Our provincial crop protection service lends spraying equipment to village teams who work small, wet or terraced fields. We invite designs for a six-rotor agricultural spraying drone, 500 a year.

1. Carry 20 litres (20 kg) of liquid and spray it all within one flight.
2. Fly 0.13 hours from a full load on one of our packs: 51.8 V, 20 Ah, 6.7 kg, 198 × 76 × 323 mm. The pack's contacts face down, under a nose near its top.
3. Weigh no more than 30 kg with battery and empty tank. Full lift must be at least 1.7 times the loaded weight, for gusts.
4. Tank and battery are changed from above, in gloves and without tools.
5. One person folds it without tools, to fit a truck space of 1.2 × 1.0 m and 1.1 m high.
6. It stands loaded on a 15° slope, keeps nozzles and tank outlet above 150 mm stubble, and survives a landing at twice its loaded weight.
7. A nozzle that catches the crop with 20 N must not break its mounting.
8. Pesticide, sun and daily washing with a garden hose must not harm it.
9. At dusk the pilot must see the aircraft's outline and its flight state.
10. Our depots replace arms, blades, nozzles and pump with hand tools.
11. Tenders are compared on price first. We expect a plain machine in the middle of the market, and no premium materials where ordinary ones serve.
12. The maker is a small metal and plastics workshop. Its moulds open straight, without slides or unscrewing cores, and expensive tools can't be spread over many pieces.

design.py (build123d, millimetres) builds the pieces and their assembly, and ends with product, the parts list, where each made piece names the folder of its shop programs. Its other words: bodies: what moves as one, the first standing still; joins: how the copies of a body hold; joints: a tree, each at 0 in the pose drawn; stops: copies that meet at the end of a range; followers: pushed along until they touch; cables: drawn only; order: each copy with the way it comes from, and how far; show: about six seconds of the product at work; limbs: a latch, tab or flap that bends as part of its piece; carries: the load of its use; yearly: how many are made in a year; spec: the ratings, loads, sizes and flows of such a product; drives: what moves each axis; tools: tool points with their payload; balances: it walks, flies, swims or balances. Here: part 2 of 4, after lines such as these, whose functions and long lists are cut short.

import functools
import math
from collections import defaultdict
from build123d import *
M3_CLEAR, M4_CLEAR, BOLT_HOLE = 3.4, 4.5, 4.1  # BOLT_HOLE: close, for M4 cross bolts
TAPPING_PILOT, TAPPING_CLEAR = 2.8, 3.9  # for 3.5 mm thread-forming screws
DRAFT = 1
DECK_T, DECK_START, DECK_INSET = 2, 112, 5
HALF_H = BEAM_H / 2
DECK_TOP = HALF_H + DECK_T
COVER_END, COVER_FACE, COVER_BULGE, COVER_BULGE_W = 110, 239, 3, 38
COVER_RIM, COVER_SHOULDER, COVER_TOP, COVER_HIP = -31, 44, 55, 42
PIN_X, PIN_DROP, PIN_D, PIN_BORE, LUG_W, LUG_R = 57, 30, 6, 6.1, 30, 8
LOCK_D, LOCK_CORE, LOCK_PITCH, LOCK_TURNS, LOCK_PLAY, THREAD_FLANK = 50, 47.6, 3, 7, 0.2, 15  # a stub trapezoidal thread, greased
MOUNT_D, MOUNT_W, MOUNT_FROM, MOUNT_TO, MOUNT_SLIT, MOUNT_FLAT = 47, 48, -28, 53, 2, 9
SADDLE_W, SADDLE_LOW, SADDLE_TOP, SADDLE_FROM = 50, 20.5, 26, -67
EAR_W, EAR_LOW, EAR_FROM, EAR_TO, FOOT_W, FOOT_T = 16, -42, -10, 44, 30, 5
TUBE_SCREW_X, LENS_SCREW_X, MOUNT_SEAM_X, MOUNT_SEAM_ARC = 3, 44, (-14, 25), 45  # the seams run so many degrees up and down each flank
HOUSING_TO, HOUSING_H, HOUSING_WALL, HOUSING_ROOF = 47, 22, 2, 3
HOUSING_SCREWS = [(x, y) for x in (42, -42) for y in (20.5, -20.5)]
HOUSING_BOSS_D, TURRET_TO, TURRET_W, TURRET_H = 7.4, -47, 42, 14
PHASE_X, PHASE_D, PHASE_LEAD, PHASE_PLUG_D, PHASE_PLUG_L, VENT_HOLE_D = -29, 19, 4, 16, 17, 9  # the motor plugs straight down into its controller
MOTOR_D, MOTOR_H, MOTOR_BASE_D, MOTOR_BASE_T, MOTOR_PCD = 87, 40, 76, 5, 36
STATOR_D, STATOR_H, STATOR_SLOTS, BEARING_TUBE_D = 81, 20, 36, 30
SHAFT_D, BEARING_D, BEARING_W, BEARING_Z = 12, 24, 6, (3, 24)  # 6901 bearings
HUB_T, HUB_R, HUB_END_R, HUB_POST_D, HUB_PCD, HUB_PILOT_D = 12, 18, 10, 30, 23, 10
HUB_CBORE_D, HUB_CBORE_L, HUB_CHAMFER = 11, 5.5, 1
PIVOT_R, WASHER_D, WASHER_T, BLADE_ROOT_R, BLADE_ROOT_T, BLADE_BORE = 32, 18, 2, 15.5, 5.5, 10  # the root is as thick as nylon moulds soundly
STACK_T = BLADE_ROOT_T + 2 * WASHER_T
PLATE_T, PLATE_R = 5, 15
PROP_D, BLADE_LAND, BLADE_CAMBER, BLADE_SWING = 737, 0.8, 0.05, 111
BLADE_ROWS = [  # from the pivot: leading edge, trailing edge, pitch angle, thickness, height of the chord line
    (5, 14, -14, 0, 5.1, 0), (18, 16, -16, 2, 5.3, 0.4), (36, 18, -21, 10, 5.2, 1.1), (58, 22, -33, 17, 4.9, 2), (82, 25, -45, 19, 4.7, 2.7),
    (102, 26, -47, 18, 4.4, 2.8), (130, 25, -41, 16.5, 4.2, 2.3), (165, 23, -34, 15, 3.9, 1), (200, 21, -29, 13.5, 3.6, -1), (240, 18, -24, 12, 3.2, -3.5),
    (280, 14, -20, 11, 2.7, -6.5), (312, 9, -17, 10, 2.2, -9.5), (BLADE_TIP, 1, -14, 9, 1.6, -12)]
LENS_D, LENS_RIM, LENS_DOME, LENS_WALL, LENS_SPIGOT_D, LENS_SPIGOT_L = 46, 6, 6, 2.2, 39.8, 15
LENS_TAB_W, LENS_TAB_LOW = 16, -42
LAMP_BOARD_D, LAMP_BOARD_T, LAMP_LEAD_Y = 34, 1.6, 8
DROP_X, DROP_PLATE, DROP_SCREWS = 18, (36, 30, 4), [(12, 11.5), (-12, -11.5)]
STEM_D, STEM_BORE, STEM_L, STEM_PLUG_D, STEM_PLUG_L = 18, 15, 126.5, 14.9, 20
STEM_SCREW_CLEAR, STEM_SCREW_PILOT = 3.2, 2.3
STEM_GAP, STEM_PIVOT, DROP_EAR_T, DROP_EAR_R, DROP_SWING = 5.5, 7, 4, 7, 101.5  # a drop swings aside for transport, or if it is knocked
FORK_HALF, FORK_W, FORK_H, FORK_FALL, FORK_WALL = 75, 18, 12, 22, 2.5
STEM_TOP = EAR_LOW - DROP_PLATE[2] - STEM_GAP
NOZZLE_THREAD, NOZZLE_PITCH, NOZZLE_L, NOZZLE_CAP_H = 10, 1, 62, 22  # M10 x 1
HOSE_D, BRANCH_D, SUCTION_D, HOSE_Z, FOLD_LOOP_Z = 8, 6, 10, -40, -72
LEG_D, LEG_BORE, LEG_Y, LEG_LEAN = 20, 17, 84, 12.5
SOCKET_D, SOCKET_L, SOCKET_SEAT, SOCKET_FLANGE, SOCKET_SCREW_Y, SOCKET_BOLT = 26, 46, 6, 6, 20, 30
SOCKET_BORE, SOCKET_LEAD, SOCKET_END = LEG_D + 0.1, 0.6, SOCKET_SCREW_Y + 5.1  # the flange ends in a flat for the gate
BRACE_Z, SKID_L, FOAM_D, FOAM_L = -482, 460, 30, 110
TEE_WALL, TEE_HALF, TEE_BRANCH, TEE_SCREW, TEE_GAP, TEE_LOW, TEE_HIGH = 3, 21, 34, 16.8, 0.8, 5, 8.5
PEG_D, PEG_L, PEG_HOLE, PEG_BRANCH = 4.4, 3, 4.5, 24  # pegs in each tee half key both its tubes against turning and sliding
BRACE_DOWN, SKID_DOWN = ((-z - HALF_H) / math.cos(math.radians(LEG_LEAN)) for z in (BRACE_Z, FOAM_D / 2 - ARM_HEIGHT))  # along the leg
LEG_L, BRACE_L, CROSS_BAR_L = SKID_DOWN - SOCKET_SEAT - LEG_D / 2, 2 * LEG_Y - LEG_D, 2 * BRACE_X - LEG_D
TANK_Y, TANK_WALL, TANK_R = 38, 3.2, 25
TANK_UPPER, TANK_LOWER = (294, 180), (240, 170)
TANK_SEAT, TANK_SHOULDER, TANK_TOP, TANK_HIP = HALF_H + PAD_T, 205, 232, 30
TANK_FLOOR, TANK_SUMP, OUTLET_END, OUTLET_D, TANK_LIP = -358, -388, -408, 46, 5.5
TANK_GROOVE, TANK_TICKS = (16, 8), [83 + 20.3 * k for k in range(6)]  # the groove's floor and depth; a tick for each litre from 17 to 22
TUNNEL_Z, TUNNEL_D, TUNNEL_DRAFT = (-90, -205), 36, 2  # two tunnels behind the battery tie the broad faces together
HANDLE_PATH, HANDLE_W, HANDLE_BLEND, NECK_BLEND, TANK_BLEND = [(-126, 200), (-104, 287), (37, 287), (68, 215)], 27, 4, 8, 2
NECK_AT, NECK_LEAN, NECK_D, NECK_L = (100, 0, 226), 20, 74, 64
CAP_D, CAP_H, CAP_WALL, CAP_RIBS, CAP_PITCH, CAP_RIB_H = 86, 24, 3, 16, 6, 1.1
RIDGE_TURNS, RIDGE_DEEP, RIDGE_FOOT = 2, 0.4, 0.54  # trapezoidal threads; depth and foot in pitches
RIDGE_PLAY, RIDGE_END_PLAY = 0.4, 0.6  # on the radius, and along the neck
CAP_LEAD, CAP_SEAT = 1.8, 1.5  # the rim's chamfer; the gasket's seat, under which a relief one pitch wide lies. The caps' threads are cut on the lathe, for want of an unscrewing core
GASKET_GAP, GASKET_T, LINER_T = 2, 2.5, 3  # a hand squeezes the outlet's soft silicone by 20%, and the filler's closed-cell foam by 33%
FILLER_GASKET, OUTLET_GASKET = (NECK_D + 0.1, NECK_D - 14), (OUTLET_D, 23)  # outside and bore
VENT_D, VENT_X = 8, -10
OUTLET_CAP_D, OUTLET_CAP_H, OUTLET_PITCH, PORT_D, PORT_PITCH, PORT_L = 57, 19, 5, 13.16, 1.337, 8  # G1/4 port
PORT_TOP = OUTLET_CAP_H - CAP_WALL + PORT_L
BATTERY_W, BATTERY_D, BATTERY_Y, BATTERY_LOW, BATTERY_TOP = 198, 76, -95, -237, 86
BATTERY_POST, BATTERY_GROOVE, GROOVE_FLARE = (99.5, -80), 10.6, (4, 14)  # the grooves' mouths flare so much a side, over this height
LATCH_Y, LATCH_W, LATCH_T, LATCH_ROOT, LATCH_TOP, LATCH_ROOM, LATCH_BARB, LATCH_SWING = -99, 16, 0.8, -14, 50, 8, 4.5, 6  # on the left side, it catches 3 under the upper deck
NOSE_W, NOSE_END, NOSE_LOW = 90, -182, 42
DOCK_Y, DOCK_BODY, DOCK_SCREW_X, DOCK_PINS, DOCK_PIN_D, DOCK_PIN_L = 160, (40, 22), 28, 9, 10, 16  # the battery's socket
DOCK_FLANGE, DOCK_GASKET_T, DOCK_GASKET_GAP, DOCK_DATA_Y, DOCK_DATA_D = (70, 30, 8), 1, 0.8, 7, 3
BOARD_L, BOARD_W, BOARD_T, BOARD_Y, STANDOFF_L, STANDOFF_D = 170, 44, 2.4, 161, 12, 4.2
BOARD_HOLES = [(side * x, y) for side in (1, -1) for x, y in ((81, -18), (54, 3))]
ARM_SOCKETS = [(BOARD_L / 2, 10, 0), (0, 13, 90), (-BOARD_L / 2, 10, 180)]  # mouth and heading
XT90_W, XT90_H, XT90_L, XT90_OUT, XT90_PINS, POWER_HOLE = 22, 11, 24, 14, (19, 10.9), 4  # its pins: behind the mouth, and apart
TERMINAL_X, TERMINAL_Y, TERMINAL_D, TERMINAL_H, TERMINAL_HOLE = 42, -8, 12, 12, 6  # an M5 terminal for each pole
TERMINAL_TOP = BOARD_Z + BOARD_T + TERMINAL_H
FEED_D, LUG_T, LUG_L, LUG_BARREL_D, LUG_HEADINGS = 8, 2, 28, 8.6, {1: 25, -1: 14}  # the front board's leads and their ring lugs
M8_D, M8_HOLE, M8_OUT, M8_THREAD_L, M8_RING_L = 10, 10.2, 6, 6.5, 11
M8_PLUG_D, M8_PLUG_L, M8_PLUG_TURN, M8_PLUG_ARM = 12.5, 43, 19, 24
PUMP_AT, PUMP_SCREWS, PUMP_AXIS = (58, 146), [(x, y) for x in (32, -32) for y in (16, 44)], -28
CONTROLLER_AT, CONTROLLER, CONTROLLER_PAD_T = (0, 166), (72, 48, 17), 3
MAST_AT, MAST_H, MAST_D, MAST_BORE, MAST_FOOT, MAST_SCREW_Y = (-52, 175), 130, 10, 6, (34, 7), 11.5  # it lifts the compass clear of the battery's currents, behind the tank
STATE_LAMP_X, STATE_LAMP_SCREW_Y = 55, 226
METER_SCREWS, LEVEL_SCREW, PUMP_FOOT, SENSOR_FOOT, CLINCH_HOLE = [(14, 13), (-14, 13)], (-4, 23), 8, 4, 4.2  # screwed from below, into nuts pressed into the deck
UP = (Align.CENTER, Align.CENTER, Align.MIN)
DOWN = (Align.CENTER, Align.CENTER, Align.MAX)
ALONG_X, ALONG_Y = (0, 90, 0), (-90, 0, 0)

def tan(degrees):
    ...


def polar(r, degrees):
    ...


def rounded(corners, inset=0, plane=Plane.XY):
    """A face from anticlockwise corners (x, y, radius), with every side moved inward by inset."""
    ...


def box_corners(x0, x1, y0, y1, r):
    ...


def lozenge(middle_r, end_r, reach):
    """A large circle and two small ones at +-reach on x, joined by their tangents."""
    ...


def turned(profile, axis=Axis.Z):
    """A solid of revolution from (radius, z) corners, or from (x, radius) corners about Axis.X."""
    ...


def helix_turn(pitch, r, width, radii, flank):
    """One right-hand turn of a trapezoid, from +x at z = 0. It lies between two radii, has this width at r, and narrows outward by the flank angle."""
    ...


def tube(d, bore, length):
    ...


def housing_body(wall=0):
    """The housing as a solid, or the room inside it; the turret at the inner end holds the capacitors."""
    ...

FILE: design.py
def housing_casting():
    with BuildPart() as housing:
        add(housing_body())
        with BuildPart(mode=Mode.SUBTRACT):
            add(housing_body(HOUSING_WALL))
            for x, y in HOUSING_SCREWS:  # pillars, run into the wall
                out, r = math.copysign(1, y), HOUSING_BOSS_D / 2
                corners = box_corners(x - r, x + r + 4 * (x > 0), *sorted((y - out * r, y + out * 8)), r - 0.5)
                extrude(rounded(corners), HOUSING_H - HOUSING_ROOF, taper=-2 * DRAFT, mode=Mode.SUBTRACT)
    return housing.part


def make_controller_housing():
    with BuildPart() as housing:
        add(housing_casting())
        with Locations((0, 0, HOUSING_H)):
            with Locations(HOUSING_SCREWS):
                Hole(M3_CLEAR / 2, HOUSING_H)
            with Locations(MOTOR_SCREWS):
                Hole(M4_CLEAR / 2, HOUSING_ROOF)
            with Locations((PHASE_X, 0)):
                Hole(PHASE_D / 2, HOUSING_ROOF)
    return housing.part


def make_speed_controller():
    with BuildPart() as esc:
        extrude(rounded(box_corners(SADDLE_FROM + 5, HOUSING_TO - 9, -15.5, 15.5, 2)), 13)
        with Locations([Location((SADDLE_FROM + 10.8, y, 13), (0, 0, 0)) for y in (-10.5, 0, 10.5)]):
            Cylinder(5, 18, align=UP)  # capacitors
        with Locations((PHASE_X, 0, 13)):  # the socket for the motor's plug, with a funnel
            CounterSinkHole(PHASE_PLUG_D / 2 + 0.03, PHASE_PLUG_D / 2 + 1.5, PHASE_PLUG_L + 13.5 - HOUSING_H, 90)
    return esc.part


def make_motor_plug():
    # Three keyed poles; z = 0 under the base of the motor.
    r = PHASE_PLUG_D / 2
    return turned([(0, 0), (0, -PHASE_PLUG_L), (r - 1, -PHASE_PLUG_L), (r, 1 - PHASE_PLUG_L), (r, 0)])


def make_motor_base():
    with BuildPart() as base:
        add(turned([(BEARING_D / 2, 0), (MOTOR_BASE_D / 2, 0), (MOTOR_BASE_D / 2 + 3, MOTOR_BASE_T - 2), (MOTOR_BASE_D / 2 + 3, MOTOR_BASE_T - 1.5), (MOTOR_PCD / 2 + 5, MOTOR_BASE_T - 1.5),
                    (MOTOR_PCD / 2 + 5, MOTOR_BASE_T + 2), (BEARING_TUBE_D / 2, MOTOR_BASE_T + 2), (BEARING_TUBE_D / 2, BEARING_Z[1] + BEARING_W), (BEARING_D / 2, BEARING_Z[1] + BEARING_W),
                    (BEARING_D / 2, BEARING_Z[1]), (BEARING_D / 2 - 1.5, BEARING_Z[1]), (BEARING_D / 2 - 1.5, BEARING_Z[0] + BEARING_W), (BEARING_D / 2, BEARING_Z[0] + BEARING_W)]))
        with Locations(MOTOR_SCREWS):
            Cylinder(2, MOTOR_BASE_T + 2, align=UP, mode=Mode.SUBTRACT)
        with PolarLocations(-PHASE_X, 6):
            Cylinder(VENT_HOLE_D / 2, MOTOR_BASE_T, align=UP, mode=Mode.SUBTRACT)  # air and leads
    return base.part


def make_motor_stator():
    low = MOTOR_BASE_T + 4
    with BuildPart() as stator:
        with BuildSketch(Plane.XY.offset(low)):
            Circle(STATOR_D / 2)
            with PolarLocations(STATOR_D / 2, STATOR_SLOTS):
                Rectangle(24, 1.4, mode=Mode.SUBTRACT)
            with PolarLocations(21, 6):
                Circle(4.2, mode=Mode.SUBTRACT)
            Circle(BEARING_TUBE_D / 2, mode=Mode.SUBTRACT)
        extrude(amount=STATOR_H)
        for z in (low - 2.5, low + STATOR_H):  # end turns of the windings
            with Locations((0, 0, z)):
                add(tube(STATOR_D - 4, 53, 2.5))
    return stator.part


def make_motor_bearing():
    with BuildPart() as bearing:
        add(tube(BEARING_D, SHAFT_D + 0.04, BEARING_W))
        for z in (0, BEARING_W - 0.4):
            with Locations((0, 0, z)):
                add(tube(BEARING_D - 3, SHAFT_D + 3, 0.4), mode=Mode.SUBTRACT)  # seals
    return bearing.part


def make_motor_bell():
    r, gap, top = MOTOR_D / 2, STATOR_D / 2 + 0.3, BEARING_Z[1] + BEARING_W + 0.05
    with BuildPart() as bell:
        add(turned([(0, 1), (SHAFT_D / 2 + 1.4, 1), (SHAFT_D / 2 + 1.4, BEARING_Z[0] - 0.05), (SHAFT_D / 2, BEARING_Z[0] - 0.05), (SHAFT_D / 2, top), (SHAFT_D / 2 + 1.4, top),
                    (SHAFT_D / 2 + 1.4, top + 2.5), (BEARING_TUBE_D / 2 + 1, top + 2.5), (BEARING_TUBE_D / 2 + 5, MOTOR_H - 2.5), (gap, MOTOR_H - 4.5), (gap, MOTOR_BASE_T - 0.5),
                    (r - 0.5, MOTOR_BASE_T - 0.5), (r - 0.5, MOTOR_H - 10), (r - 1.2, MOTOR_H - 10), (r - 1.2, MOTOR_H - 8.5), (r, MOTOR_H - 8.5), (r, MOTOR_H - 3), (r - 1, MOTOR_H - 2),
                    (HUB_R + 6, MOTOR_H), (HUB_PILOT_D / 2 - 0.03, MOTOR_H), (HUB_PILOT_D / 2 - 0.03, MOTOR_H + 3), (0, MOTOR_H + 3)]))
        with Locations((0, 0, MOTOR_H)):
            with Locations(HUB_SCREWS):
                Hole(1.5, 7)
    return bell.part


HUB_SCREWS = [polar(HUB_PCD / 2, 45 + 90 * k) for k in range(4)]
MOTOR_SCREWS = [polar(MOTOR_PCD / 2, 45 + 90 * k) for k in range(4)]


def make_hub():
    with BuildPart() as hub:
        extrude(lozenge(HUB_R, HUB_END_R, PIVOT_R), HUB_T)
        chamfer(hub.faces().sort_by(Axis.Z)[-1].edges(), HUB_CHAMFER)
        Cylinder(HUB_POST_D / 2, HUB_T + STACK_T, align=UP)
        Cylinder(HUB_PILOT_D / 2, HUB_T + STACK_T, align=UP, mode=Mode.SUBTRACT)
        with Locations(HUB_SCREWS):
            Cylinder(M3_CLEAR / 2, HUB_T + STACK_T, align=UP, mode=Mode.SUBTRACT)
        with PolarLocations(PIVOT_R, 2):
            Cylinder(PIN_D / 2, HUB_T, align=UP, mode=Mode.SUBTRACT)
            Cylinder(HUB_CBORE_D / 2, HUB_CBORE_L, align=UP, mode=Mode.SUBTRACT)
    return hub.part


def make_hub_plate():
    with BuildPart() as plate:
        extrude(lozenge(PLATE_R, HUB_END_R, PIVOT_R), PLATE_T)
        with Locations(HUB_SCREWS):
            Cylinder(M3_CLEAR / 2, PLATE_T, align=UP, mode=Mode.SUBTRACT)
        with PolarLocations(PIVOT_R, 2):
            Cylinder(PIN_D / 2, PLATE_T, align=UP, mode=Mode.SUBTRACT)
    return plate.part


def blade_point(row, u, side, hand):
    """On the section at row: u runs from the leading edge (0) to the trailing edge (1); side is 1 above, -1 below, 0 on the camber line."""
    x, lead, trail, pitch, thick, height = row
    y = lead + (trail - lead) * u
    camber = 4 * BLADE_CAMBER * (lead - trail) * u * (1 - u) * min(pitch / 7, 1)
    full = 3.35 * u**0.7 * (1 - u) ** 1.1 if side else 0
    return Vector(x, hand * y, height + y * tan(pitch) + camber + side * (BLADE_LAND + (thick - BLADE_LAND) * full) / 2)


def blade_section(row, hand):
    upper, lower = ([blade_point(row, u, side, hand) for u in (0, 0.05, 0.16, 0.35, 0.6, 0.82, 1)] for side in (1, -1))
    steps = [0, 0.08, 0.19, 0.37, 0.6, 0.82, 1]
    return Wire([Edge.make_spline(upper, parameters=steps), Edge.make_line(upper[-1], lower[-1]),
                 Edge.make_spline(lower[::-1], parameters=[1 - s for s in steps[::-1]]), Edge.make_line(lower[0], upper[0])])


@functools.cache
def blade_moulding(hand):
    """hand: 1 for a rotor that turns anticlockwise from above."""
    r, t = BLADE_ROOT_R, BLADE_ROOT_T / 2
    with BuildPart() as blade:
        add(Solid.make_loft([blade_section(row, hand) for row in BLADE_ROWS]))
        add(turned([(0, -t), (r - 0.4, -t), (r, -t + 1.5), (r, t - 1.5), (r - 0.4, t), (0, t)]).rotate(Axis.Z, 180))
    return blade.part


def blade(hand):
    with BuildPart() as piece:
        add(blade_moulding(hand))
        Cylinder(BLADE_BORE / 2, 2 * BLADE_ROOT_T, mode=Mode.SUBTRACT)
    return piece.part


def make_ccw_blade():
    return blade(1)


def make_cw_blade():
    return blade(-1)


def lens_body(wall=0):
    """The lens as a solid, or the room inside it; z outward from the mount's end, the tab toward -y."""
    r, spigot = LENS_D / 2 - wall, LENS_SPIGOT_D / 2 - wall
    with BuildPart() as lens:
        with BuildSketch(Plane.XZ):
            with BuildLine():
                if wall:  # the lamp board lies on a ledge
                    Polyline((0, LENS_RIM + LENS_DOME - wall), (0, -LENS_SPIGOT_L), (spigot, -LENS_SPIGOT_L), (spigot - 0.3, 1), (spigot - 1.6, 1), (spigot - 1.7, LENS_RIM - 0.4))
                    TangentArc((0, LENS_RIM + LENS_DOME - wall), (spigot - 1.7, LENS_RIM - 0.4), tangent=(1, 0))
                else:
                    Polyline((0, LENS_RIM + LENS_DOME), (0, -LENS_SPIGOT_L), (spigot - 0.15, -LENS_SPIGOT_L), (spigot, 0), (r, 0), (r - 0.3, LENS_RIM - 2), (r - 3.5, LENS_RIM - 0.5))
                    TangentArc((0, LENS_RIM + LENS_DOME), (r - 3.5, LENS_RIM - 0.5), tangent=(1, 0))
            make_face()
        revolve(axis=Axis.Z)
        if not wall:
            extrude(rounded(box_corners(-LENS_TAB_W / 2, LENS_TAB_W / 2, LENS_TAB_LOW, -spigot + 1, 3)), LENS_RIM - 2, taper=3 * DRAFT)
    return lens.part


def lens_moulding():
    with BuildPart() as lens:
        add(lens_body())
        add(lens_body(LENS_WALL), mode=Mode.SUBTRACT)
    return lens.part


def make_lamp_lens():
    with BuildPart() as lens:
        add(lens_moulding())
        with Locations(Location((0, 0, LENS_SCREW_X - MOUNT_TO), ALONG_X)):
            Cylinder(M3_CLEAR / 2, LENS_D, mode=Mode.SUBTRACT)
    return lens.part


def make_lamp_board():
    with BuildPart() as board:
        Cylinder(LAMP_BOARD_D / 2, LAMP_BOARD_T, align=UP)
    return board.part


# ---------------------------------------------------------------- spray drops
def drop_flange_moulding():
    a, b, t = DROP_PLATE
    pivot = t + STEM_GAP + STEM_PIVOT
    with BuildPart() as ears:
        with BuildSketch(Plane.YZ):
            with BuildLine():
                Polyline((DROP_EAR_R, -pivot), (DROP_EAR_R + 0.4, -t), (-DROP_EAR_R - 0.4, -t), (-DROP_EAR_R, -pivot))
                ThreePointArc((-DROP_EAR_R, -pivot), (0, -pivot - DROP_EAR_R + 0.2), (DROP_EAR_R, -pivot))
            make_face()
        extrude(amount=a, both=True)
        with BuildSketch(Plane.XZ):  # they grip the stem at the pivot's height
            for s in (1, -1):
                Polygon(*[(s * (STEM_D / 2 + DROP_EAR_T * out + (2 * out - 1) * (z + pivot) * tan(DRAFT / 2)), z) for out, z in ((0, -t), (0, -2 * pivot), (1, -2 * pivot), (1, -t))][::s], align=None)
        extrude(amount=a, both=True, mode=Mode.INTERSECT)
    with BuildPart() as flange:
        extrude(rounded(box_corners(-a / 2, a / 2, -b / 2 - 1, b / 2 + 1, 4)), -t, taper=2 * DRAFT)
        add(ears.part)
        with Locations(DROP_SCREWS):
            Hole(M3_CLEAR / 2, t)
    return flange.part


def make_drop_flange():
    with BuildPart() as flange:
        add(drop_flange_moulding())
        with Locations(Location((0, 0, STEM_TOP - STEM_PIVOT - EAR_LOW), ALONG_X)):
            Cylinder(BOLT_HOLE / 2, DROP_PLATE[0], mode=Mode.SUBTRACT)
    return flange.part


def make_drop_stem():
    with BuildPart() as stem:
        add(tube(STEM_D, STEM_BORE, STEM_L))
        with Locations(Location((0, 0, STEM_PLUG_L / 2), ALONG_X)):
            Cylinder(STEM_SCREW_CLEAR / 2, STEM_D, align=UP, mode=Mode.SUBTRACT)
        with Locations(Location((0, 0, STEM_L - STEM_PIVOT), ALONG_X)):
            Cylinder(BOLT_HOLE / 2, 2 * STEM_D, mode=Mode.SUBTRACT)
    return stem.part


def fork_line(z):
    """The fork's roof line along y, moved by z."""
    half = [(STEM_D / 2 + 1, z), (FORK_HALF - FORK_W / 2, z - FORK_FALL), (FORK_HALF + 60, z - FORK_FALL)]
    return [(-y, h) for y, h in reversed(half)] + half


def fork_body(wall=0):
    """The fork as a solid, or the channel under it."""
    low, length = -FORK_FALL - FORK_H - 1, FORK_HALF + FORK_W / 2 if not wall else FORK_HALF - FORK_W / 2 + 2 * wall
    with BuildPart() as fork:
        extrude(rounded(box_corners(-FORK_W / 2 - 0.6, FORK_W / 2 + 0.6, -length, length, 4 if wall else 8), wall, Plane.XY.offset(low)), 1 - low, taper=DRAFT)
        with BuildSketch(Plane.YZ):
            Polygon(*fork_line(-FORK_H - bool(wall)), *fork_line(-wall)[::-1], align=None)
        extrude(amount=FORK_W, both=True, mode=Mode.INTERSECT)
        if not wall:
            r = STEM_PLUG_D / 2  # the plug that the stem is pushed over
            add(turned([(0, 0), (r, 0), (r - 0.18, STEM_PLUG_L - 0.6), (r - 0.8, STEM_PLUG_L), (0, STEM_PLUG_L)]))
    return fork.part


def fork_moulding():
    with BuildPart() as fork:
        add(fork_body())
        add(fork_body(FORK_WALL), mode=Mode.SUBTRACT)
        with Locations((0, 0, -FORK_WALL)):
            Cone(4.7, 4.3, STEM_PLUG_L, align=UP, mode=Mode.SUBTRACT)
        with Locations([(0, s * FORK_HALF, -FORK_FALL) for s in (1, -1)]):
            Cone(4.4, 4.25, FORK_H, align=DOWN, mode=Mode.SUBTRACT)
    return fork.part


def make_drop_fork():
    with BuildPart() as fork:
        add(fork_moulding())
        with Locations([(0, s * FORK_HALF, -FORK_FALL) for s in (1, -1)]):
            Hole(NOZZLE_THREAD / 2, FORK_H)
        with Locations(Location((0, 0, STEM_PLUG_L / 2), ALONG_X)):
            Cylinder(STEM_SCREW_PILOT / 2, STEM_D, mode=Mode.SUBTRACT)
    return fork.part


def make_nozzle_body():
    with BuildPart() as body:
        add(turned([(BRANCH_D / 2 + 0.1, FORK_H), (NOZZLE_THREAD / 2, FORK_H), (NOZZLE_THREAD / 2, 0), (9, 0), (9, -12), (7, -14), (7, -22), (9.5, -24), (9.5, -50), (8, -52),
                    (8, -NOZZLE_L - 8), (2, -NOZZLE_L - 8), (2, -2), (BRANCH_D / 2 + 0.1, -2)]))
        with Locations(Location((0, 4, -37), ALONG_Y)):  # the anti-drip diaphragm valve and its fluted cap
            add(turned([(0, 0), (11, 0), (11, 7), (14, 7), (14, 19), (12.5, 20), (8.5, 20), (8, 28), (0, 28)]))
            with PolarLocations(14, 8):
                with Locations((0, 0, 13)):
                    Box(2.4, 2.4, 11)
    return body.part


def make_nozzle_cap():
    with BuildPart() as cap:
        add(turned([(8, 0), (12, 0), (12, -15), (9, -NOZZLE_CAP_H), (5, -NOZZLE_CAP_H), (5, -8), (8, -8)]))
        for s in (1, -1):  # wings
            extrude(rounded(box_corners(*sorted((s * 10, s * 16)), -2, 2, 1)), -17)
    return cap.part


def make_nozzle_tip():
    with BuildPart() as tip:
        add(turned([(2, -8), (5, -8), (5, -NOZZLE_CAP_H), (3, -NOZZLE_CAP_H - 3), (0.4, -NOZZLE_CAP_H - 3), (0.4, -NOZZLE_CAP_H + 1), (2, -NOZZLE_CAP_H + 3)]))
        with Locations((0, 0, -NOZZLE_CAP_H - 3)):
            Box(12, 1, 4, mode=Mode.SUBTRACT)  # the slit spreads the fan along the arm, across the line of flight
    return tip.part


def push_in(ports):
    """Legs of a push-in fitting from the origin: (direction, hose diameter, length)."""
    with BuildPart() as fitting:
        Sphere(7)
        for way, d, length in ports:
            with Locations(Plane((0, 0, 0), z_dir=way)):
                add(turned([(0, 3), (3, 3), (d / 2 + 2.6, 7.5), (d / 2 + 2.6, length - 3), (d / 2 + 1, length - 3), (d / 2 + 1, length - 1.5), (d / 2 + 2.5, length - 1.5), (d / 2 + 2.5, length), (0, length)]))
        for way, d, length in ports:
            with Locations(Plane((0, 0, 0), z_dir=way)):
                add(turned([(0, 2), (d / 4 + 0.5, 2), (d / 4 + 0.5, length - 9), (d / 2 + 0.1, length - 9), (d / 2 + 0.1, length), (0, length)]), mode=Mode.SUBTRACT)
        Sphere(3.6, mode=Mode.SUBTRACT)
    return fitting.part


SPLITTER_WAYS = [Vector(0, *polar(1, 270 + s * 55)) for s in (1, -1)]


def make_hose_splitter():
    return push_in([((0, 0, 1), HOSE_D, 20)] + [(way, BRANCH_D, 18) for way in SPLITTER_WAYS])


def make_hose_tee():
    with BuildPart() as tee:
        add(push_in([(way, HOSE_D, 20) for way in ((1, 0, 0), (-1, 0, 0), (0, 1, 0))]))
        with Locations((0, 0, -HOSE_Z - DECK_TOP)):
            Box(7, 7, 8.8, align=DOWN)
            Hole(TAPPING_PILOT / 2, 8.3)
    return tee.part


# ---------------------------------------------------------------- landing gear
BEAM_FACE = Plane((0, 0, 0), x_dir=(0, 1, 0), z_dir=(tan(LEG_LEAN), 0, 1))  # the beam's underside, seen from a socket whose z runs up the leg


def leg_socket_skin():
    with BuildPart() as socket:
        extrude(Plane((0, 0, 8), x_dir=(0, 1, 0), z_dir=(0, 0, 1)) * lozenge(SOCKET_D / 2 + 1.8, 5.6, SOCKET_SCREW_Y), -20, taper=DRAFT)
        split(bisect_by=BEAM_FACE.offset(-SOCKET_FLANGE), keep=Keep.TOP)
        for s in (1, -1):
            split(bisect_by=Plane((0, s * SOCKET_END, 0), z_dir=(0, s, -tan(DRAFT))), keep=Keep.BOTTOM)
        with Locations((0, 0, -SOCKET_L)):
            Cone(SOCKET_D / 2, SOCKET_D / 2 + 0.5, SOCKET_L + 8, align=UP)
        split(bisect_by=BEAM_FACE, keep=Keep.BOTTOM)
    return socket.part


def leg_socket_casting():
    r = LEG_D / 2
    with BuildPart() as socket:
        add(leg_socket_skin())
        add(turned([(0, 8), (r - 2.1, 8), (r - 1.6, -SOCKET_SEAT), (r - 1.4, -SOCKET_SEAT - 5), (r - 0.5, -SOCKET_L), (0, -SOCKET_L)]), mode=Mode.SUBTRACT)
    return socket.part


def make_leg_socket():
    with BuildPart() as socket:
        add(leg_socket_casting())
        with Locations(Pos(0, 0, -SOCKET_L) * Rot(180, 0, 0)):
            CounterSinkHole(SOCKET_BORE / 2, SOCKET_BORE / 2 + SOCKET_LEAD, SOCKET_L - SOCKET_SEAT, 90)
        with Locations((0, 0, -SOCKET_SEAT)):  # the leg stands on the cone that the drill leaves
            Cone(SOCKET_BORE / 2, 0, 0.3 * SOCKET_BORE, align=UP, mode=Mode.SUBTRACT)
        with Locations([BEAM_FACE * Pos(s * SOCKET_SCREW_Y, 0) for s in (1, -1)]):
            Hole(M4_CLEAR / 2, SOCKET_FLANGE + 1)
        with Locations(Location((0, 0, -SOCKET_BOLT), ALONG_X)):
            Cylinder(BOLT_HOLE / 2, 2 * SOCKET_D, mode=Mode.SUBTRACT)
    return socket.part


PEG_IN = PEG_BRANCH - LEG_D / 2  # from the end of a tube that is a tee's branch
CROSS_HOLES = {  # by tube: its length, and each hole as (z, angle from x, diameter)
    "Leg": (LEG_L, [(PEG_IN, 0, PEG_HOLE), (LEG_L + SOCKET_SEAT - BRACE_DOWN, 0, PEG_HOLE), (LEG_L + SOCKET_SEAT - SOCKET_BOLT, 0, BOLT_HOLE)]),
    "Brace": (BRACE_L, [(PEG_IN, 0, PEG_HOLE), (BRACE_L / 2, 90 + LEG_LEAN, PEG_HOLE), (BRACE_L - PEG_IN, 0, PEG_HOLE)]),
    "Cross bar": (CROSS_BAR_L, [(PEG_IN, 0, PEG_HOLE), (CROSS_BAR_L - PEG_IN, 0, PEG_HOLE)]),
    "Skid": (SKID_L, [(SKID_L / 2 + s * LEG_Y, 0, PEG_HOLE) for s in (-1, 1)])}


def gear_tube(name):
    length, holes = CROSS_HOLES[name]
    with BuildPart() as piece:
        add(tube(LEG_D, LEG_BORE, length))
        for z, angle, d in holes:
            with Locations(Rot(0, 0, angle) * Location((0, 0, z), ALONG_X)):
                Cylinder(d / 2, 2 * LEG_D, mode=Mode.SUBTRACT)
    return piece.part


def make_leg():
    return gear_tube("Leg")


def make_brace():
    return gear_tube("Brace")


def make_cross_bar():
    return gear_tube("Cross bar")


def make_skid():
    return gear_tube("Skid")


def make_skid_sleeve():
    return tube(FOAM_D, LEG_D, FOAM_L)


def tee_skin():
    """Half a tee as a solid: the through tube along x, the branch toward +y."""
    r, low = LEG_D / 2 + TEE_WALL, Plane.XY.offset(TEE_GAP / 2)
    with BuildPart() as tee:
        Cylinder(r, 2 * TEE_HALF + 4, rotation=ALONG_X)
        with Locations(Location((0, 0, 0), ALONG_Y)):
            Cylinder(r - 0.1, TEE_BRANCH + 2, align=UP)
        extrude(rounded(box_corners(-TEE_HALF, TEE_HALF, -r - 2, TEE_BRANCH, 0), 0, low), r + 1, taper=DRAFT, mode=Mode.INTERSECT)
        for s, top in ((1, TEE_LOW), (-1, TEE_LOW)):
            extrude(rounded(box_corners(*sorted((s * 7, s * (TEE_HALF - 0.3))), 7, TEE_SCREW + 4.2, 3.5), 0, low), top - TEE_GAP / 2, taper=DRAFT)
        with Locations((-TEE_SCREW, TEE_SCREW, TEE_LOW)):
            Cone(3.4, 3.25, TEE_HIGH - TEE_LOW, align=UP)
    return tee.part


def make_tee_half():
    with BuildPart() as tee:
        add(tee_skin())
        Cylinder(LEG_D / 2, 4 * TEE_HALF, rotation=ALONG_X, mode=Mode.SUBTRACT)
        with Locations(Location((0, 0, 0), ALONG_Y)):
            Cylinder(LEG_D / 2, 2 * TEE_BRANCH, align=UP, mode=Mode.SUBTRACT)
        for s, d in ((1, TAPPING_CLEAR), (-1, TAPPING_PILOT)):
            with Locations((s * TEE_SCREW, TEE_SCREW)):
                Cylinder(d / 2, TEE_HIGH, align=UP, mode=Mode.SUBTRACT)
        with Locations([(0, y, LEG_D / 2 + 0.5) for y in (0, PEG_BRANCH)]):
            Cone(PEG_D / 2 - 0.1, PEG_D / 2, PEG_L + 0.5, align=DOWN)
    return tee.part


# ---------------------------------------------------------------- tank
NECK = Location(NECK_AT, (0, NECK_LEAN, 0))
FILLER_MOUTH, OUTLET_MOUTH = NECK * Pos(0, 0, NECK_L), Pos(0, 0, OUTLET_END) * Rot(180, 0, 0)  # z points out of the tank


def thread_turn(neck_d, pitch, inner, outer, play=0):
    """One turn of a neck's thread, or with play of its cap's groove, from inner to outer beyond the neck's radius."""
    r = neck_d / 2
    return helix_turn(pitch, r, RIDGE_FOOT * pitch + play, (r + inner, r + outer), THREAD_FLANK)


def ridge_start(pitch):
    """From the neck's mouth."""
    return -(RIDGE_TURNS + 0.8) * pitch


def groove_start(pitch, height):
    """From the cap's rim; the gasket lifts the cap until its thread bears under the neck's."""
    return ridge_start(pitch) + height - CAP_WALL - GASKET_GAP + RIDGE_END_PLAY / 2 - 0.01


def groove_floor(neck_d, pitch):
    return neck_d / 2 + RIDGE_DEEP * pitch + RIDGE_PLAY

@functools.cache
def tank_body(wall):
    """The tank's closed moulding as a solid (wall = 0), or the room inside it."""
    def level(size, z, inset=0):
        return rounded(box_corners(-size[0] / 2, size[0] / 2, -size[1] / 2, size[1] / 2, TANK_R + inset * 0.7), wall + inset, Plane.XY.offset(z))

    def edges_at(solid, z):
        return solid.edges().filter_by_position(Axis.Z, z - 0.01, z + 0.01)

    with BuildPart() as upper:
        loft([level(TANK_UPPER, TANK_SEAT + wall), level(TANK_UPPER, TANK_SHOULDER - 0.45 * wall), level(TANK_UPPER, TANK_TOP - wall, TANK_HIP - 0.6 * wall)], ruled=True)
        fillet(edges_at(upper, TANK_SHOULDER - 0.45 * wall) + edges_at(upper, TANK_TOP - wall), 14 - wall)
        fillet(edges_at(upper, TANK_SEAT + wall), 7 - wall)
    with BuildPart() as lower:
        loft([level((72, 72), TANK_SUMP + wall, 1 - 0.75 * wall), level(TANK_LOWER, TANK_FLOOR + 0.6 * wall), level(TANK_LOWER, TANK_SEAT + 12)], ruled=True)
        fillet(edges_at(lower, TANK_FLOOR + 0.6 * wall), 16 - wall)
    with BuildLine(Plane.XZ) as handle:
        FilletPolyline(*HANDLE_PATH, radius=20)
    line = handle.wire()
    with BuildPart() as tank:
        add(upper.part)
        add(lower.part)
        fillet(tank.edges(Select.NEW), TANK_BLEND + wall)
        with Locations(NECK * Pos(0, 0, -30)):
            Cylinder(NECK_D / 2 - wall, NECK_L + 30 - wall, align=UP)
        fillet(tank.edges(Select.NEW), NECK_BLEND + wall)
        sweep(rounded(box_corners(-HANDLE_W / 2, HANDLE_W / 2, -HANDLE_W / 2, HANDLE_W / 2, 9), wall, Plane(line @ 0, x_dir=(0, 1, 0), z_dir=line % 0)), line)
        fillet(tank.edges(Select.NEW), HANDLE_BLEND + wall)
        with Locations((0, 0, OUTLET_END + wall)):
            Cylinder(OUTLET_D / 2 - wall, TANK_SUMP - OUTLET_END + 8, align=UP)
        fillet(tank.edges(Select.NEW), TANK_BLEND + wall)
        for depth, top in ((TANK_UPPER[1], TANK_TOP + 1), (TANK_LOWER[1], TANK_SEAT - 8 + wall)):
            w, y = TANK_GROOVE[0] / 2, depth / 2 - TANK_GROOVE[1]
            groove = rounded([(-w, y, 4), (w, y, 4), (w + 16, y + 20, 0), (-w - 16, y + 20, 0)], -wall, Plane.XY.offset(TANK_SUMP))
            for side in (0, 180):  # a stiffening groove down the middle of each broad face
                extrude(Rot(0, 0, side) * groove, top - TANK_SUMP, dir=(0, 0, 1), mode=Mode.SUBTRACT)
        r, flare = TUNNEL_D / 2 + wall, y - 5 - 0.4 * wall
        half = [(r + flare * tan(TUNNEL_DRAFT), flare), (r + flare * tan(TUNNEL_DRAFT) + 20, flare + 20), (0, flare + 20)]
        with Locations([Location((0, 0, z), ALONG_Y) for z in TUNNEL_Z]):
            add(turned([(r, 0), *half, *[(u, -v) for u, v in half[::-1]]]).rotate(Axis.Z, 90), mode=Mode.SUBTRACT)
        if not wall:
            for mouth, d, pitch in ((FILLER_MOUTH, NECK_D, CAP_PITCH), (OUTLET_MOUTH, OUTLET_D, OUTLET_PITCH)):
                for k in range(RIDGE_TURNS):
                    add(mouth * Pos(0, 0, ridge_start(pitch) + k * pitch) * thread_turn(d, pitch, -1, RIDGE_DEEP * pitch))
            with Locations([(-62, -TANK_UPPER[1] / 2, z) for z in TANK_TICKS]):
                Box(22, 1, 2, mode=Mode.SUBTRACT)
    return tank.part


def make_tank():
    with BuildPart() as tank:
        add(tank_body(0))
        add(tank_body(TANK_WALL), mode=Mode.SUBTRACT)
        with Locations(FILLER_MOUTH):
            Hole(NECK_D / 2 - TANK_LIP, TANK_WALL + 1)
        with Locations((0, 0, OUTLET_END)):
            Cylinder(OUTLET_D / 2 - TANK_LIP, TANK_WALL + 1, align=UP, mode=Mode.SUBTRACT)
    return tank.part


def cap_skin(d, height, ribs):
    """A ribbed screw cap as a solid, its rim on z = 0."""
    with BuildPart() as cap:
        Cone(d / 2 - CAP_RIB_H, d / 2 - CAP_RIB_H - 0.4, height, align=UP)
        fillet(cap.faces().sort_by(Axis.Z)[-1].edges(), 3)
        for k in range(ribs):
            extrude(Rot(0, 0, 360 * k / ribs) * rounded(box_corners(d / 2 - 3.5, d / 2, -2.6, 2.6, 1.2)), height - 5, taper=DRAFT)
    return cap.part


def cap_core(neck_d, height):
    """The room in a cap as it is moulded."""
    r, deep = neck_d / 2 + RIDGE_PLAY - 0.15, height - CAP_WALL
    return turned([(0, 0), (r, 0), (r - deep * tan(DRAFT), deep), (0, deep)])


def threaded(moulding, neck_d, pitch, height):
    """A cap that is bored, chamfered, relieved under the gasket's seat, and threaded."""
    r, floor, deep = neck_d / 2 + RIDGE_PLAY, groove_floor(neck_d, pitch), height - CAP_WALL - CAP_SEAT
    relief = deep - pitch
    with BuildPart() as cap:
        add(moulding)
        add(turned([(r - 2, 0), (floor + 0.1, 0), (r, CAP_LEAD), (r, relief), (floor, relief), (floor, deep), (r - 2, deep)]).rotate(Axis.Z, 200), mode=Mode.SUBTRACT)
        turn = thread_turn(neck_d, pitch, -0.2, floor - neck_d / 2 - 0.01, RIDGE_END_PLAY)
        for k in range(RIDGE_TURNS + 1):  # from before the rim, and out into the relief
            add(Pos(0, 0, groove_start(pitch, height) + (k - 0.75) * pitch) * Rot(0, 0, 90) * turn, mode=Mode.SUBTRACT)
    return cap.part


def filler_cap_moulding():
    with BuildPart() as cap:
        add(cap_skin(CAP_D, CAP_H, CAP_RIBS))
        add(cap_core(NECK_D, CAP_H), mode=Mode.SUBTRACT)
        add(turned([(28, CAP_H), (28.6, CAP_H - 0.8), (31.4, CAP_H - 0.8), (32, CAP_H)]), mode=Mode.SUBTRACT)
        with Locations((VENT_X, 0, CAP_H)):
            Hole(VENT_D / 2, CAP_WALL)
    return cap.part


def make_filler_cap():
    return threaded(filler_cap_moulding(), NECK_D, CAP_PITCH, CAP_H)


def make_filler_gasket():
    return tube(*FILLER_GASKET, LINER_T)


def make_vent_valve():
    r = VENT_D / 2 + 0.3  # its neck seals in the cap, and its bead snaps under it
    with BuildPart() as vent:
        add(turned([(1, -CAP_WALL - 2), (r - 0.5, -CAP_WALL - 2), (r + 0.5, -CAP_WALL), (r, -CAP_WALL), (r, 0), (9, 0), (9, 2.5), (4.5, 3.5), (4, 11), (1, 11)]))
    return vent.part


def outlet_cap_moulding():
    with BuildPart() as cap:
        add(cap_skin(OUTLET_CAP_D, OUTLET_CAP_H, 12))
        add(cap_core(OUTLET_D, OUTLET_CAP_H), mode=Mode.SUBTRACT)
        with Locations((0, 0, PORT_TOP)):
            Cone(9.6, 9.4, PORT_L - CAP_WALL, align=DOWN)
            Cone(5.55, 5.7, PORT_L, align=DOWN, mode=Mode.SUBTRACT)
    return cap.part


def make_outlet_cap():
    with BuildPart() as cap:
        add(threaded(outlet_cap_moulding(), OUTLET_D, OUTLET_PITCH, OUTLET_CAP_H))
        with Locations((0, 0, PORT_TOP)):
            Hole(PORT_D / 2, PORT_L)
    return cap.part


def make_outlet_gasket():
    return tube(*OUTLET_GASKET, GASKET_T)


def make_strainer():
    with BuildPart() as basket:
        add(turned([(11, -GASKET_T), (12, -GASKET_T), (12, 0), (14, 0), (14, 1), (12, 1), (12, 38), (0, 38), (0, 37), (11, 37)]))
        with Locations((0, 0, 20)):
            with PolarLocations(11.5, 8):
                Box(4, 5, 28, mode=Mode.SUBTRACT)  # windows, covered with mesh
    return basket.part


ELBOW_AXIS, ELBOW_REACH, ELBOW_D, ELBOW_HEX, ELBOW_INSERT = 15, 27, 18, 16, 21


def make_outlet_elbow():
    with BuildPart() as elbow:
        with BuildSketch():
            RegularPolygon(ELBOW_HEX / 2, 6, major_radius=False)
        extrude(amount=5.5)
        Cylinder(PORT_D / 2, 7, align=DOWN)
        with Locations((0, 0, 5.5)):
            Cylinder(ELBOW_D / 2 - 0.2, ELBOW_AXIS - 5.5, align=UP)
        with Locations(Location((0, 0, ELBOW_AXIS), ALONG_X)):
            Sphere(ELBOW_D / 2 + 0.2)
            Cylinder(ELBOW_D / 2, ELBOW_REACH - 3, align=UP)
            Cylinder(3.5, ELBOW_REACH, align=UP, mode=Mode.SUBTRACT)
        with Locations(Location((ELBOW_REACH - ELBOW_INSERT, 0, ELBOW_AXIS), ALONG_X)):
            Cylinder(SUCTION_D / 2 + 0.1, ELBOW_REACH, align=UP, mode=Mode.SUBTRACT)
        with Locations((0, 0, -7)):
            Cylinder(3.4, ELBOW_AXIS + 9, align=UP, mode=Mode.SUBTRACT)
    return elbow.part


def make_elbow_collar():
    return tube(SUCTION_D + 5, SUCTION_D + 0.2, 3)


# ---------------------------------------------------------------- battery, electrics and pump
BATTERY_FACE = BATTERY_Y - BATTERY_D / 2
STRAP_Y, STRAP_HALF = BATTERY_Y - 5, 62


def make_battery():
    with BuildPart() as pack:
        extrude(rounded(box_corners(-BATTERY_W / 2, BATTERY_W / 2, BATTERY_FACE, BATTERY_FACE + BATTERY_D, 5), 0, Plane.XY.offset(BATTERY_LOW)), BATTERY_TOP - BATTERY_LOW)
        chamfer(pack.faces().sort_by(Axis.Z)[-1].edges(), 2.5)
        with Locations((0, BATTERY_Y, BATTERY_LOW)):  # it stands on four feet
            Box(BATTERY_W - 44, BATTERY_D, 8, align=UP, mode=Mode.SUBTRACT)
            with Locations((0, -7)):
                Box(BATTERY_W, 22, 8, align=UP, mode=Mode.SUBTRACT)
        for s in (1, -1):  # guide grooves with flared mouths; their ends stand on the rests
            (x, y), half, (flare, rise) = BATTERY_POST, BATTERY_GROOVE / 2, GROOVE_FLARE
            loft([rounded(box_corners(s * x - w, s * x + w, y - w, y + w, 0), 0, Plane.XY.offset(z)) for w, z in ((half + flare, BATTERY_LOW), (half, BATTERY_LOW + rise), (half, NOSE_LOW))],
                 ruled=True, mode=Mode.SUBTRACT)
        with Locations((-BATTERY_W / 2, LATCH_Y, LATCH_ROOT)):  # room for the latch
            Box(LATCH_T + LATCH_ROOM, LATCH_W + 3, LATCH_TOP + 2 - LATCH_ROOT, align=(Align.MIN, Align.CENTER, Align.MIN), mode=Mode.SUBTRACT)
        with Locations((0, BATTERY_FACE, BATTERY_LOW)):
            Box(BATTERY_W - 44, 3, NOSE_LOW - BATTERY_LOW, align=UP, mode=Mode.SUBTRACT)  # sunk panel between two corner ribs
        with Locations((0, BATTERY_Y, BATTERY_TOP - 14)):
            add(extrude(rounded(box_corners(-BATTERY_W / 2 - 1, BATTERY_W / 2 + 1, -BATTERY_D / 2 - 1, BATTERY_D / 2 + 1, 6)).cut(
                rounded(box_corners(-BATTERY_W / 2, BATTERY_W / 2, -BATTERY_D / 2, BATTERY_D / 2, 5), 0.8)), 1, mode=Mode.PRIVATE), mode=Mode.SUBTRACT)  # the lid's seam
        extrude(rounded([(NOSE_END, NOSE_LOW, 2), (BATTERY_FACE + 2, NOSE_LOW, 0), (BATTERY_FACE + 2, BATTERY_TOP - 6, 0), (BATTERY_FACE - 20, BATTERY_TOP - 6, 6), (NOSE_END, BATTERY_TOP - 17, 4)], 0, Plane.YZ), NOSE_W / 2, both=True)
        for s in (1, -1):
            extrude(rounded([(BATTERY_FACE - 20, NOSE_LOW + 16, 0), (BATTERY_FACE + 2, NOSE_LOW + 16, 0), (BATTERY_FACE + 2, BATTERY_TOP - 6, 0)], 0, Plane.YZ.offset(s * (NOSE_W / 2 + 2))), 2, both=True)  # gussets
            extrude(rounded(box_corners(*sorted((s * STRAP_HALF, s * (STRAP_HALF + 24))), STRAP_Y - 14, STRAP_Y + 14, 3), 0, Plane.XY.offset(BATTERY_TOP)), 10)  # the strap's anchors
        for x, y, d in ((DOCK_PINS, 0, DOCK_PIN_D), (-DOCK_PINS, 0, DOCK_PIN_D), (0, DOCK_DATA_Y, DOCK_DATA_D)):  # plus, minus and data: sprung sockets, sunk out of a finger's reach
            with Locations(Pos(x, -DOCK_Y - y, NOSE_LOW) * Rot(180, 0, 0)):
                CounterSinkHole(d / 2 + 0.01, d / 2 + 1.2, DOCK_PIN_L + 2, 90)
        with Locations((0, BATTERY_FACE - 10, BATTERY_TOP - 6)):
            Cylinder(4, 1, mode=Mode.SUBTRACT)  # the button
    return pack.part


def make_battery_latch():
    """A steel leaf in the pack's side, pressed in with 11 N by a thumb at its top; the deck's edge pushes its ramp aside on the way in."""
    side, catch = -BATTERY_W / 2, HALF_H - 0.3
    face = [(side, LATCH_ROOT), (side, catch - 2 - 3 * LATCH_BARB), (side - LATCH_BARB, catch - 2), (side - LATCH_BARB, catch), (side, catch), (side, LATCH_TOP)]
    back = [(x + LATCH_T, z - LATCH_T * (z == catch)) for x, z in face]
    with BuildPart() as latch:
        with BuildSketch(Plane.XZ.offset(-LATCH_Y)):
            Polygon(*back, *reversed(face), align=None)
        extrude(amount=LATCH_W / 2, both=True)
    return latch.part


def make_battery_strap():
    with BuildPart() as strap:
        with BuildSketch(Plane.XZ):
            with BuildLine():
                Polyline((-STRAP_HALF, 6), (-STRAP_HALF, 2))
                ThreePointArc((-STRAP_HALF, 2), (0, 21), (STRAP_HALF, 2))
                Line((STRAP_HALF, 2), (STRAP_HALF, 6))
                ThreePointArc((STRAP_HALF, 6), (0, 25), (-STRAP_HALF, 6))
            make_face()
        extrude(amount=10, both=True)
    return strap.part


def slab(length, width, height, r):
    with BuildPart() as case:
        extrude(rounded(box_corners(-length / 2, length / 2, -width / 2, width / 2, r)), height)
        if height > 5:
            chamfer(case.faces().sort_by(Axis.Z)[-1].edges(), 1)
    return case.part


def make_battery_display():
    return slab(50, 20, 1.2, 2)


def make_battery_port():
    return slab(20, 13, 0.4, 2)


DOCK_FACE = NOSE_LOW - DECK_TOP - 1  # heights in the battery's socket count from the deck's top
DOCK_FLANGE_TOP, DOCK_TAB_Z = -DECK_T - DOCK_GASKET_GAP, TERMINAL_TOP - DECK_TOP


def make_battery_socket():
    length, width, thick = DOCK_FLANGE
    with BuildPart() as dock:
        extrude(rounded(box_corners(-DOCK_BODY[0] / 2, DOCK_BODY[0] / 2, -DOCK_BODY[1] / 2, DOCK_BODY[1] / 2, 3), 0, Plane.XY.offset(DOCK_FLANGE_TOP)), DOCK_FACE - DOCK_FLANGE_TOP)
        chamfer(dock.faces().sort_by(Axis.Z)[-1].edges(), 1)
        extrude(rounded(box_corners(-length / 2, length / 2, -width / 2, width / 2, 5), 0, Plane.XY.offset(DOCK_FLANGE_TOP)), -thick)
        extrude(rounded(box_corners(-DOCK_BODY[0] / 2, DOCK_BODY[0] / 2, -width / 2, width / 2, 1), 0, Plane.XY.offset(DOCK_FLANGE_TOP)), DOCK_TAB_Z + LUG_T - DOCK_FLANGE_TOP)
        with Locations((0, DOCK_DATA_Y, DOCK_FACE)):
            Cylinder(DOCK_DATA_D / 2, DOCK_PIN_L - 3, align=UP)
        with Locations([(s * DOCK_SCREW_X, 0, DOCK_FLANGE_TOP) for s in (1, -1)]):
            Hole(2, thick - 1)
    return dock.part


def make_socket_pin():
    r = DOCK_PIN_D / 2
    return turned([(0, 0), (r, 0), (r, DOCK_PIN_L - 1), (r - 2, DOCK_PIN_L + 1), (0, DOCK_PIN_L + 1)])


def make_socket_strap():
    """A copper strap from under the socket to a terminal, whose axis is its origin."""
    with BuildPart() as strap:
        extrude(rounded(box_corners(DOCK_BODY[0] / 2 - TERMINAL_X - 6, TERMINAL_D / 2, -TERMINAL_D / 2, TERMINAL_D / 2, 2)), LUG_T)
        Hole(2.75)
    return strap.part


def make_socket_gasket():
    with BuildPart() as gasket:
        with BuildSketch():
            RectangleRounded(*DOCK_FLANGE[:2], 5)
            RectangleRounded(*DOCK_BODY, 3, mode=Mode.SUBTRACT)
            with GridLocations(2 * DOCK_SCREW_X, 0, 2, 1):
                Circle(M4_CLEAR / 2, mode=Mode.SUBTRACT)
        extrude(amount=DOCK_GASKET_T)
    return gasket.part


def make_terminal():
    with BuildPart() as post:
        Cylinder(TERMINAL_D / 2, TERMINAL_H, align=UP)
        Cylinder(TERMINAL_HOLE / 2 - 0.05, BOARD_T + 0.6, align=DOWN)
        with Locations((0, 0, TERMINAL_H)):
            Hole(2.5, TERMINAL_H - 2)
    return post.part


def make_ring_lug():
    """Its eye is the origin, and its barrel points to +x."""
    r = LUG_BARREL_D / 2
    with BuildPart() as lug:
        extrude(rounded(box_corners(-TERMINAL_D / 2, LUG_L / 2, -TERMINAL_D / 2, TERMINAL_D / 2, 4)), LUG_T)
        with Locations(Location((LUG_L / 2 - 4, 0, r + 0.2), ALONG_X)):
            add(turned([(0, 0), (r, 2), (r, LUG_L / 2 + 4), (0, LUG_L / 2 + 4)]))
        Hole(2.65)
    return lug.part


def make_deck_socket():
    """M8, three or four poles; it hangs from the board's underside, which is z = 0."""
    length = STANDOFF_L + M8_OUT
    return turned([(0, 0), (0, M8_THREAD_L + 0.5 - length), (4, M8_THREAD_L + 0.5 - length), (4, -length), (M8_D / 2, -length), (M8_D / 2, 0)])


def make_deck_plug_ring():
    """The threaded ring of an M8 plug; its front end is z = 0, and the plug lies toward +z."""
    return turned([(0, 0), (4, 0), (4, M8_THREAD_L), (M8_D / 2, M8_THREAD_L), (M8_D / 2, M8_RING_L), (0, M8_RING_L)])


def make_deck_plug():
    r = M8_PLUG_D / 2
    return turned([(0, M8_RING_L), (r, M8_RING_L), (r, M8_PLUG_L - 10), (r - 2, M8_PLUG_L), (0, M8_PLUG_L)])


def make_angled_deck_plug():
    r = M8_PLUG_D / 2
    with BuildPart() as plug:
        with Locations((0, 0, M8_RING_L)):
            Cylinder(r, M8_PLUG_TURN + r - M8_RING_L, align=UP)
        with Locations(Location((0, 0, M8_PLUG_TURN), ALONG_X)):
            Cylinder(r - 0.5, M8_PLUG_ARM, align=UP)
    return plug.part


def make_distribution_board():
    with BuildPart() as board:
        extrude(rounded(box_corners(-BOARD_L / 2, BOARD_L / 2, -BOARD_W / 2, BOARD_W / 2, 2)), BOARD_T)
        with Locations(BOARD_HOLES):
            Cylinder(1.6, BOARD_T, align=UP, mode=Mode.SUBTRACT)
        pins = [Pos(x, y) * Rot(0, 0, heading) * Pos(-XT90_PINS[0], s * XT90_PINS[1] / 2) for x, y, heading in ARM_SOCKETS for s in (1, -1)]
        with Locations(pins):
            Cylinder(POWER_HOLE / 2, BOARD_T, align=UP, mode=Mode.SUBTRACT)
        with Locations([(s * TERMINAL_X, TERMINAL_Y) for s in (1, -1)]):
            Cylinder(TERMINAL_HOLE / 2, BOARD_T, align=UP, mode=Mode.SUBTRACT)
    return board.part


def make_arm_socket():
    """XT90 2+2, lying on the board, its mouth at x = 0."""
    with BuildPart() as socket:
        extrude(rounded(box_corners(-XT90_W / 2, XT90_W / 2, 0, XT90_H, 1), 0, Plane.YZ), -XT90_L)
        extrude(plug_key(0), -9, mode=Mode.SUBTRACT)
    return socket.part


def plug_key(inset):
    w = XT90_W / 2 - 1
    return rounded([(-w, 1, 0), (w - 3, 1, 0), (w, 4, 0), (w, XT90_H - 4, 0), (w - 3, XT90_H - 1, 0), (-w, XT90_H - 1, 0)], inset, Plane.YZ)


def make_arm_plug():
    with BuildPart() as plug:
        extrude(rounded(box_corners(-XT90_W / 2, XT90_W / 2, 0, XT90_H, 2), 0, Plane.YZ), XT90_OUT)
        extrude(plug_key(-0.02), -8.5)
    return plug.part


def make_flight_controller():
    return slab(*CONTROLLER, 4)


def make_controller_pad():
    return slab(CONTROLLER[0] - 6, CONTROLLER[1] - 6, CONTROLLER_PAD_T, 4)


def make_satellite_receiver():
    with BuildPart() as puck:
        Cylinder(23, 14, align=UP)
        fillet(puck.faces().sort_by(Axis.Z)[-1].edges(), 5)
    return puck.part


def make_receiver_mast():
    (d, t), r = MAST_FOOT, MAST_D / 2
    with BuildPart() as mast:
        add(turned([(MAST_BORE / 2, 0), (d / 2, 0), (d / 2, t - 1), (d / 2 - 1, t), (r + 3, t), (r + 2, t + 18), (r, t + 18), (r, MAST_H - 10), (r + 6, MAST_H), (MAST_BORE / 2, MAST_H)]))
        with GridLocations(0, 2 * MAST_SCREW_Y, 1, 2):
            Cylinder(1.5, t - 0.8, align=UP, mode=Mode.SUBTRACT)
    return mast.part


def make_power_module():
    return slab(40, 26, 14, 3)


def make_radio_receiver():
    return slab(28, 16, 10, 2)


STATE_LAMP_Y = COVER_FACE + 1


def make_state_lamp():
    """It hangs from the lower deck and reaches up outside the cover; y outward, z from the arms' plane."""
    with BuildPart() as lamp:
        extrude(rounded(box_corners(-10, 10, -14, 9, 6), 0, Plane.XZ.offset(-STATE_LAMP_Y)), -9)
        with Locations((0, STATE_LAMP_Y, COVER_RIM - 4)):
            Box(6, 3, 24, align=(Align.CENTER, Align.MIN, Align.MIN))
            Box(6, 12, 3, align=(Align.CENTER, Align.MAX, Align.MIN))
        with Locations((0, STATE_LAMP_SCREW_Y, -DECK_TOP)):
            Box(20, 10, 8, align=DOWN)
            with GridLocations(12, 0, 2, 1):
                Hole(1.5, 7.5)
    return lamp.part


def make_state_lamp_lens():
    return turned([(0, 0), (5.5, 0), (5, 2), (3, 3.2), (0, 3.6)])


PORT_Z = HOSE_Z + DECK_TOP  # hose ports, from the lower deck's underside


def hose_ports(half, sizes):
    """Push-in ports toward +x and -x: each as its boss, and the seat that takes its hose."""
    for s, d in zip((1, -1), sizes):
        place = Location((s * half, 0, PORT_Z), (0, s * 90, 0))
        yield place * turned([(0, 0), (d / 2 + 2.6, 0), (d / 2 + 2.6, 12), (d / 2 + 1, 12), (d / 2 + 1, 13.5), (d / 2 + 2.5, 13.5), (d / 2 + 2.5, 15), (0, 15)]), \
            place * turned([(0, -half), (d / 2 - 2, -half), (d / 2 - 2, 2), (d / 2 + 0.1, 2), (d / 2 + 0.1, 15), (0, 15)])


def make_pump():
    """123 x 76 x 52; the head at y = 0 with the inlet toward +x, the motor toward +y."""
    with BuildPart() as pump:
        extrude(rounded(box_corners(-23, 23, PUMP_AXIS - 24, -4, 8), 0, Plane.XZ.offset(16)), -50)
        with Locations(Location((0, 34, PUMP_AXIS), ALONG_Y)):
            Cylinder(24, 73, align=UP)
        with Locations((0, 30, 0)):
            Box(76, 40, PUMP_FOOT, align=DOWN)
        with Locations([(x, y, 0) for x, y in PUMP_SCREWS]):
            Hole(M3_CLEAR / 2, PUMP_FOOT)
        for boss, seat in hose_ports(23, (SUCTION_D, HOSE_D)):
            add(boss)
            add(seat, mode=Mode.SUBTRACT)
        with Locations(Location((0, 0, PUMP_AXIS), ALONG_Y)):
            add(turned([(0, 9.9), (4.03, 9.9), (4.03, 14), (12, 14), (12, 28), (4.03, 28), (4.03, 44), (15.4, 44), (15.4, 92), (4.03, 92), (4.03, 108), (0, 108)]), mode=Mode.SUBTRACT)
    return pump.part


def make_pump_rotor():
    with BuildPart() as rotor:
        add(turned([(0, 10), (4, 10), (4, 46), (15, 46), (15, 90), (4, 90), (4, 106), (0, 106)]))
        with Locations((1.5, 0, 21)):
            Cylinder(9.5, 8)  # the eccentric that works the diaphragm
    return rotor.part


def make_flow_meter():
    with BuildPart() as meter:
        Cylinder(14, 24, align=DOWN)
        for boss, seat in hose_ports(10, (HOSE_D, HOSE_D)):
            add(boss)
            add(seat, mode=Mode.SUBTRACT)
        extrude(rounded(box_corners(-18, 18, 2, 17, 4)), -SENSOR_FOOT)
        with Locations(METER_SCREWS):
            Hole(M3_CLEAR / 2, SENSOR_FOOT)
    return meter.part


def make_level_sensor():
    with BuildPart() as sensor:
        extrude(rounded(box_corners(-10, 8, -10, 18, 3)), -22)
        with Locations(Location((0, 0, PORT_Z), ALONG_X)):
            Cylinder(SUCTION_D / 2 + 0.3, 30, mode=Mode.SUBTRACT)
        extrude(rounded(box_corners(-9, 1, 12, 28, 4)), -SENSOR_FOOT)
        with Locations(LEVEL_SCREW):
            Hole(M3_CLEAR / 2, SENSOR_FOOT)
    return sensor.part


# ---------------------------------------------------------------- fasteners
def hexagon_socket(top, across, depth):
    with BuildPart() as key:
        with BuildSketch(Plane.XY.offset(top)):
            RegularPolygon(across / 2, 6, major_radius=False)
        extrude(amount=-depth)
    return key.part


def make_cap_screw(d, length):
    head, key = {3: (5.5, 2.5), 4: (7, 3)}[d]
    with BuildPart() as screw:
        add(turned([(0, -length), (d / 2 - 0.4, -length), (d / 2, 0.4 - length), (d / 2, 0), (head / 2, 0), (head / 2, d - 0.3), (head / 2 - 0.3, d), (0, d)]))
        add(hexagon_socket(d, key, 0.55 * d), mode=Mode.SUBTRACT)
    return screw.part


def make_button_screw(d, length):
    r, k, key = 0.95 * d, 0.55 * d, d / 2 + 0.5
    with BuildPart() as screw:
        add(turned([(0, -length), (d / 2 - 0.4, -length), (d / 2, 0.4 - length), (d / 2, 0), (r, 0), (r, 0.15 * k), (0.8 * r, 0.6 * k), (0.45 * r, k), (0, k)]))
        add(hexagon_socket(k, key, 0.6 * k), mode=Mode.SUBTRACT)
    return screw.part


def make_tapping_screw(d, length):
    r, k = 0.95 * d, 0.83 * d
    with BuildPart() as screw:
        add(turned([(0, -length), (0.1 * d, -length), (d / 2, 0.8 * d - length), (d / 2, 0), (r, 0), (r, 0.55 * k), (0.65 * r, k), (0, k)]))
        with Locations([Location((0, 0, k), (0, 0, a)) for a in (0, 90)]):
            Box(d, 0.2 * d, k, mode=Mode.SUBTRACT)
    return screw.part


def make_lock_nut(d):
    across, hexagon, height = {4: (7, 3.2, 5), 5: (8, 4.7, 6.2)}[d]
    with BuildPart() as nut:
        with BuildSketch():
            RegularPolygon(across / 2, 6, major_radius=False)
        extrude(amount=hexagon)
        Cylinder(0.46 * across, height, align=UP)
        Cylinder(d / 2, height, align=UP, mode=Mode.SUBTRACT)
    return nut.part
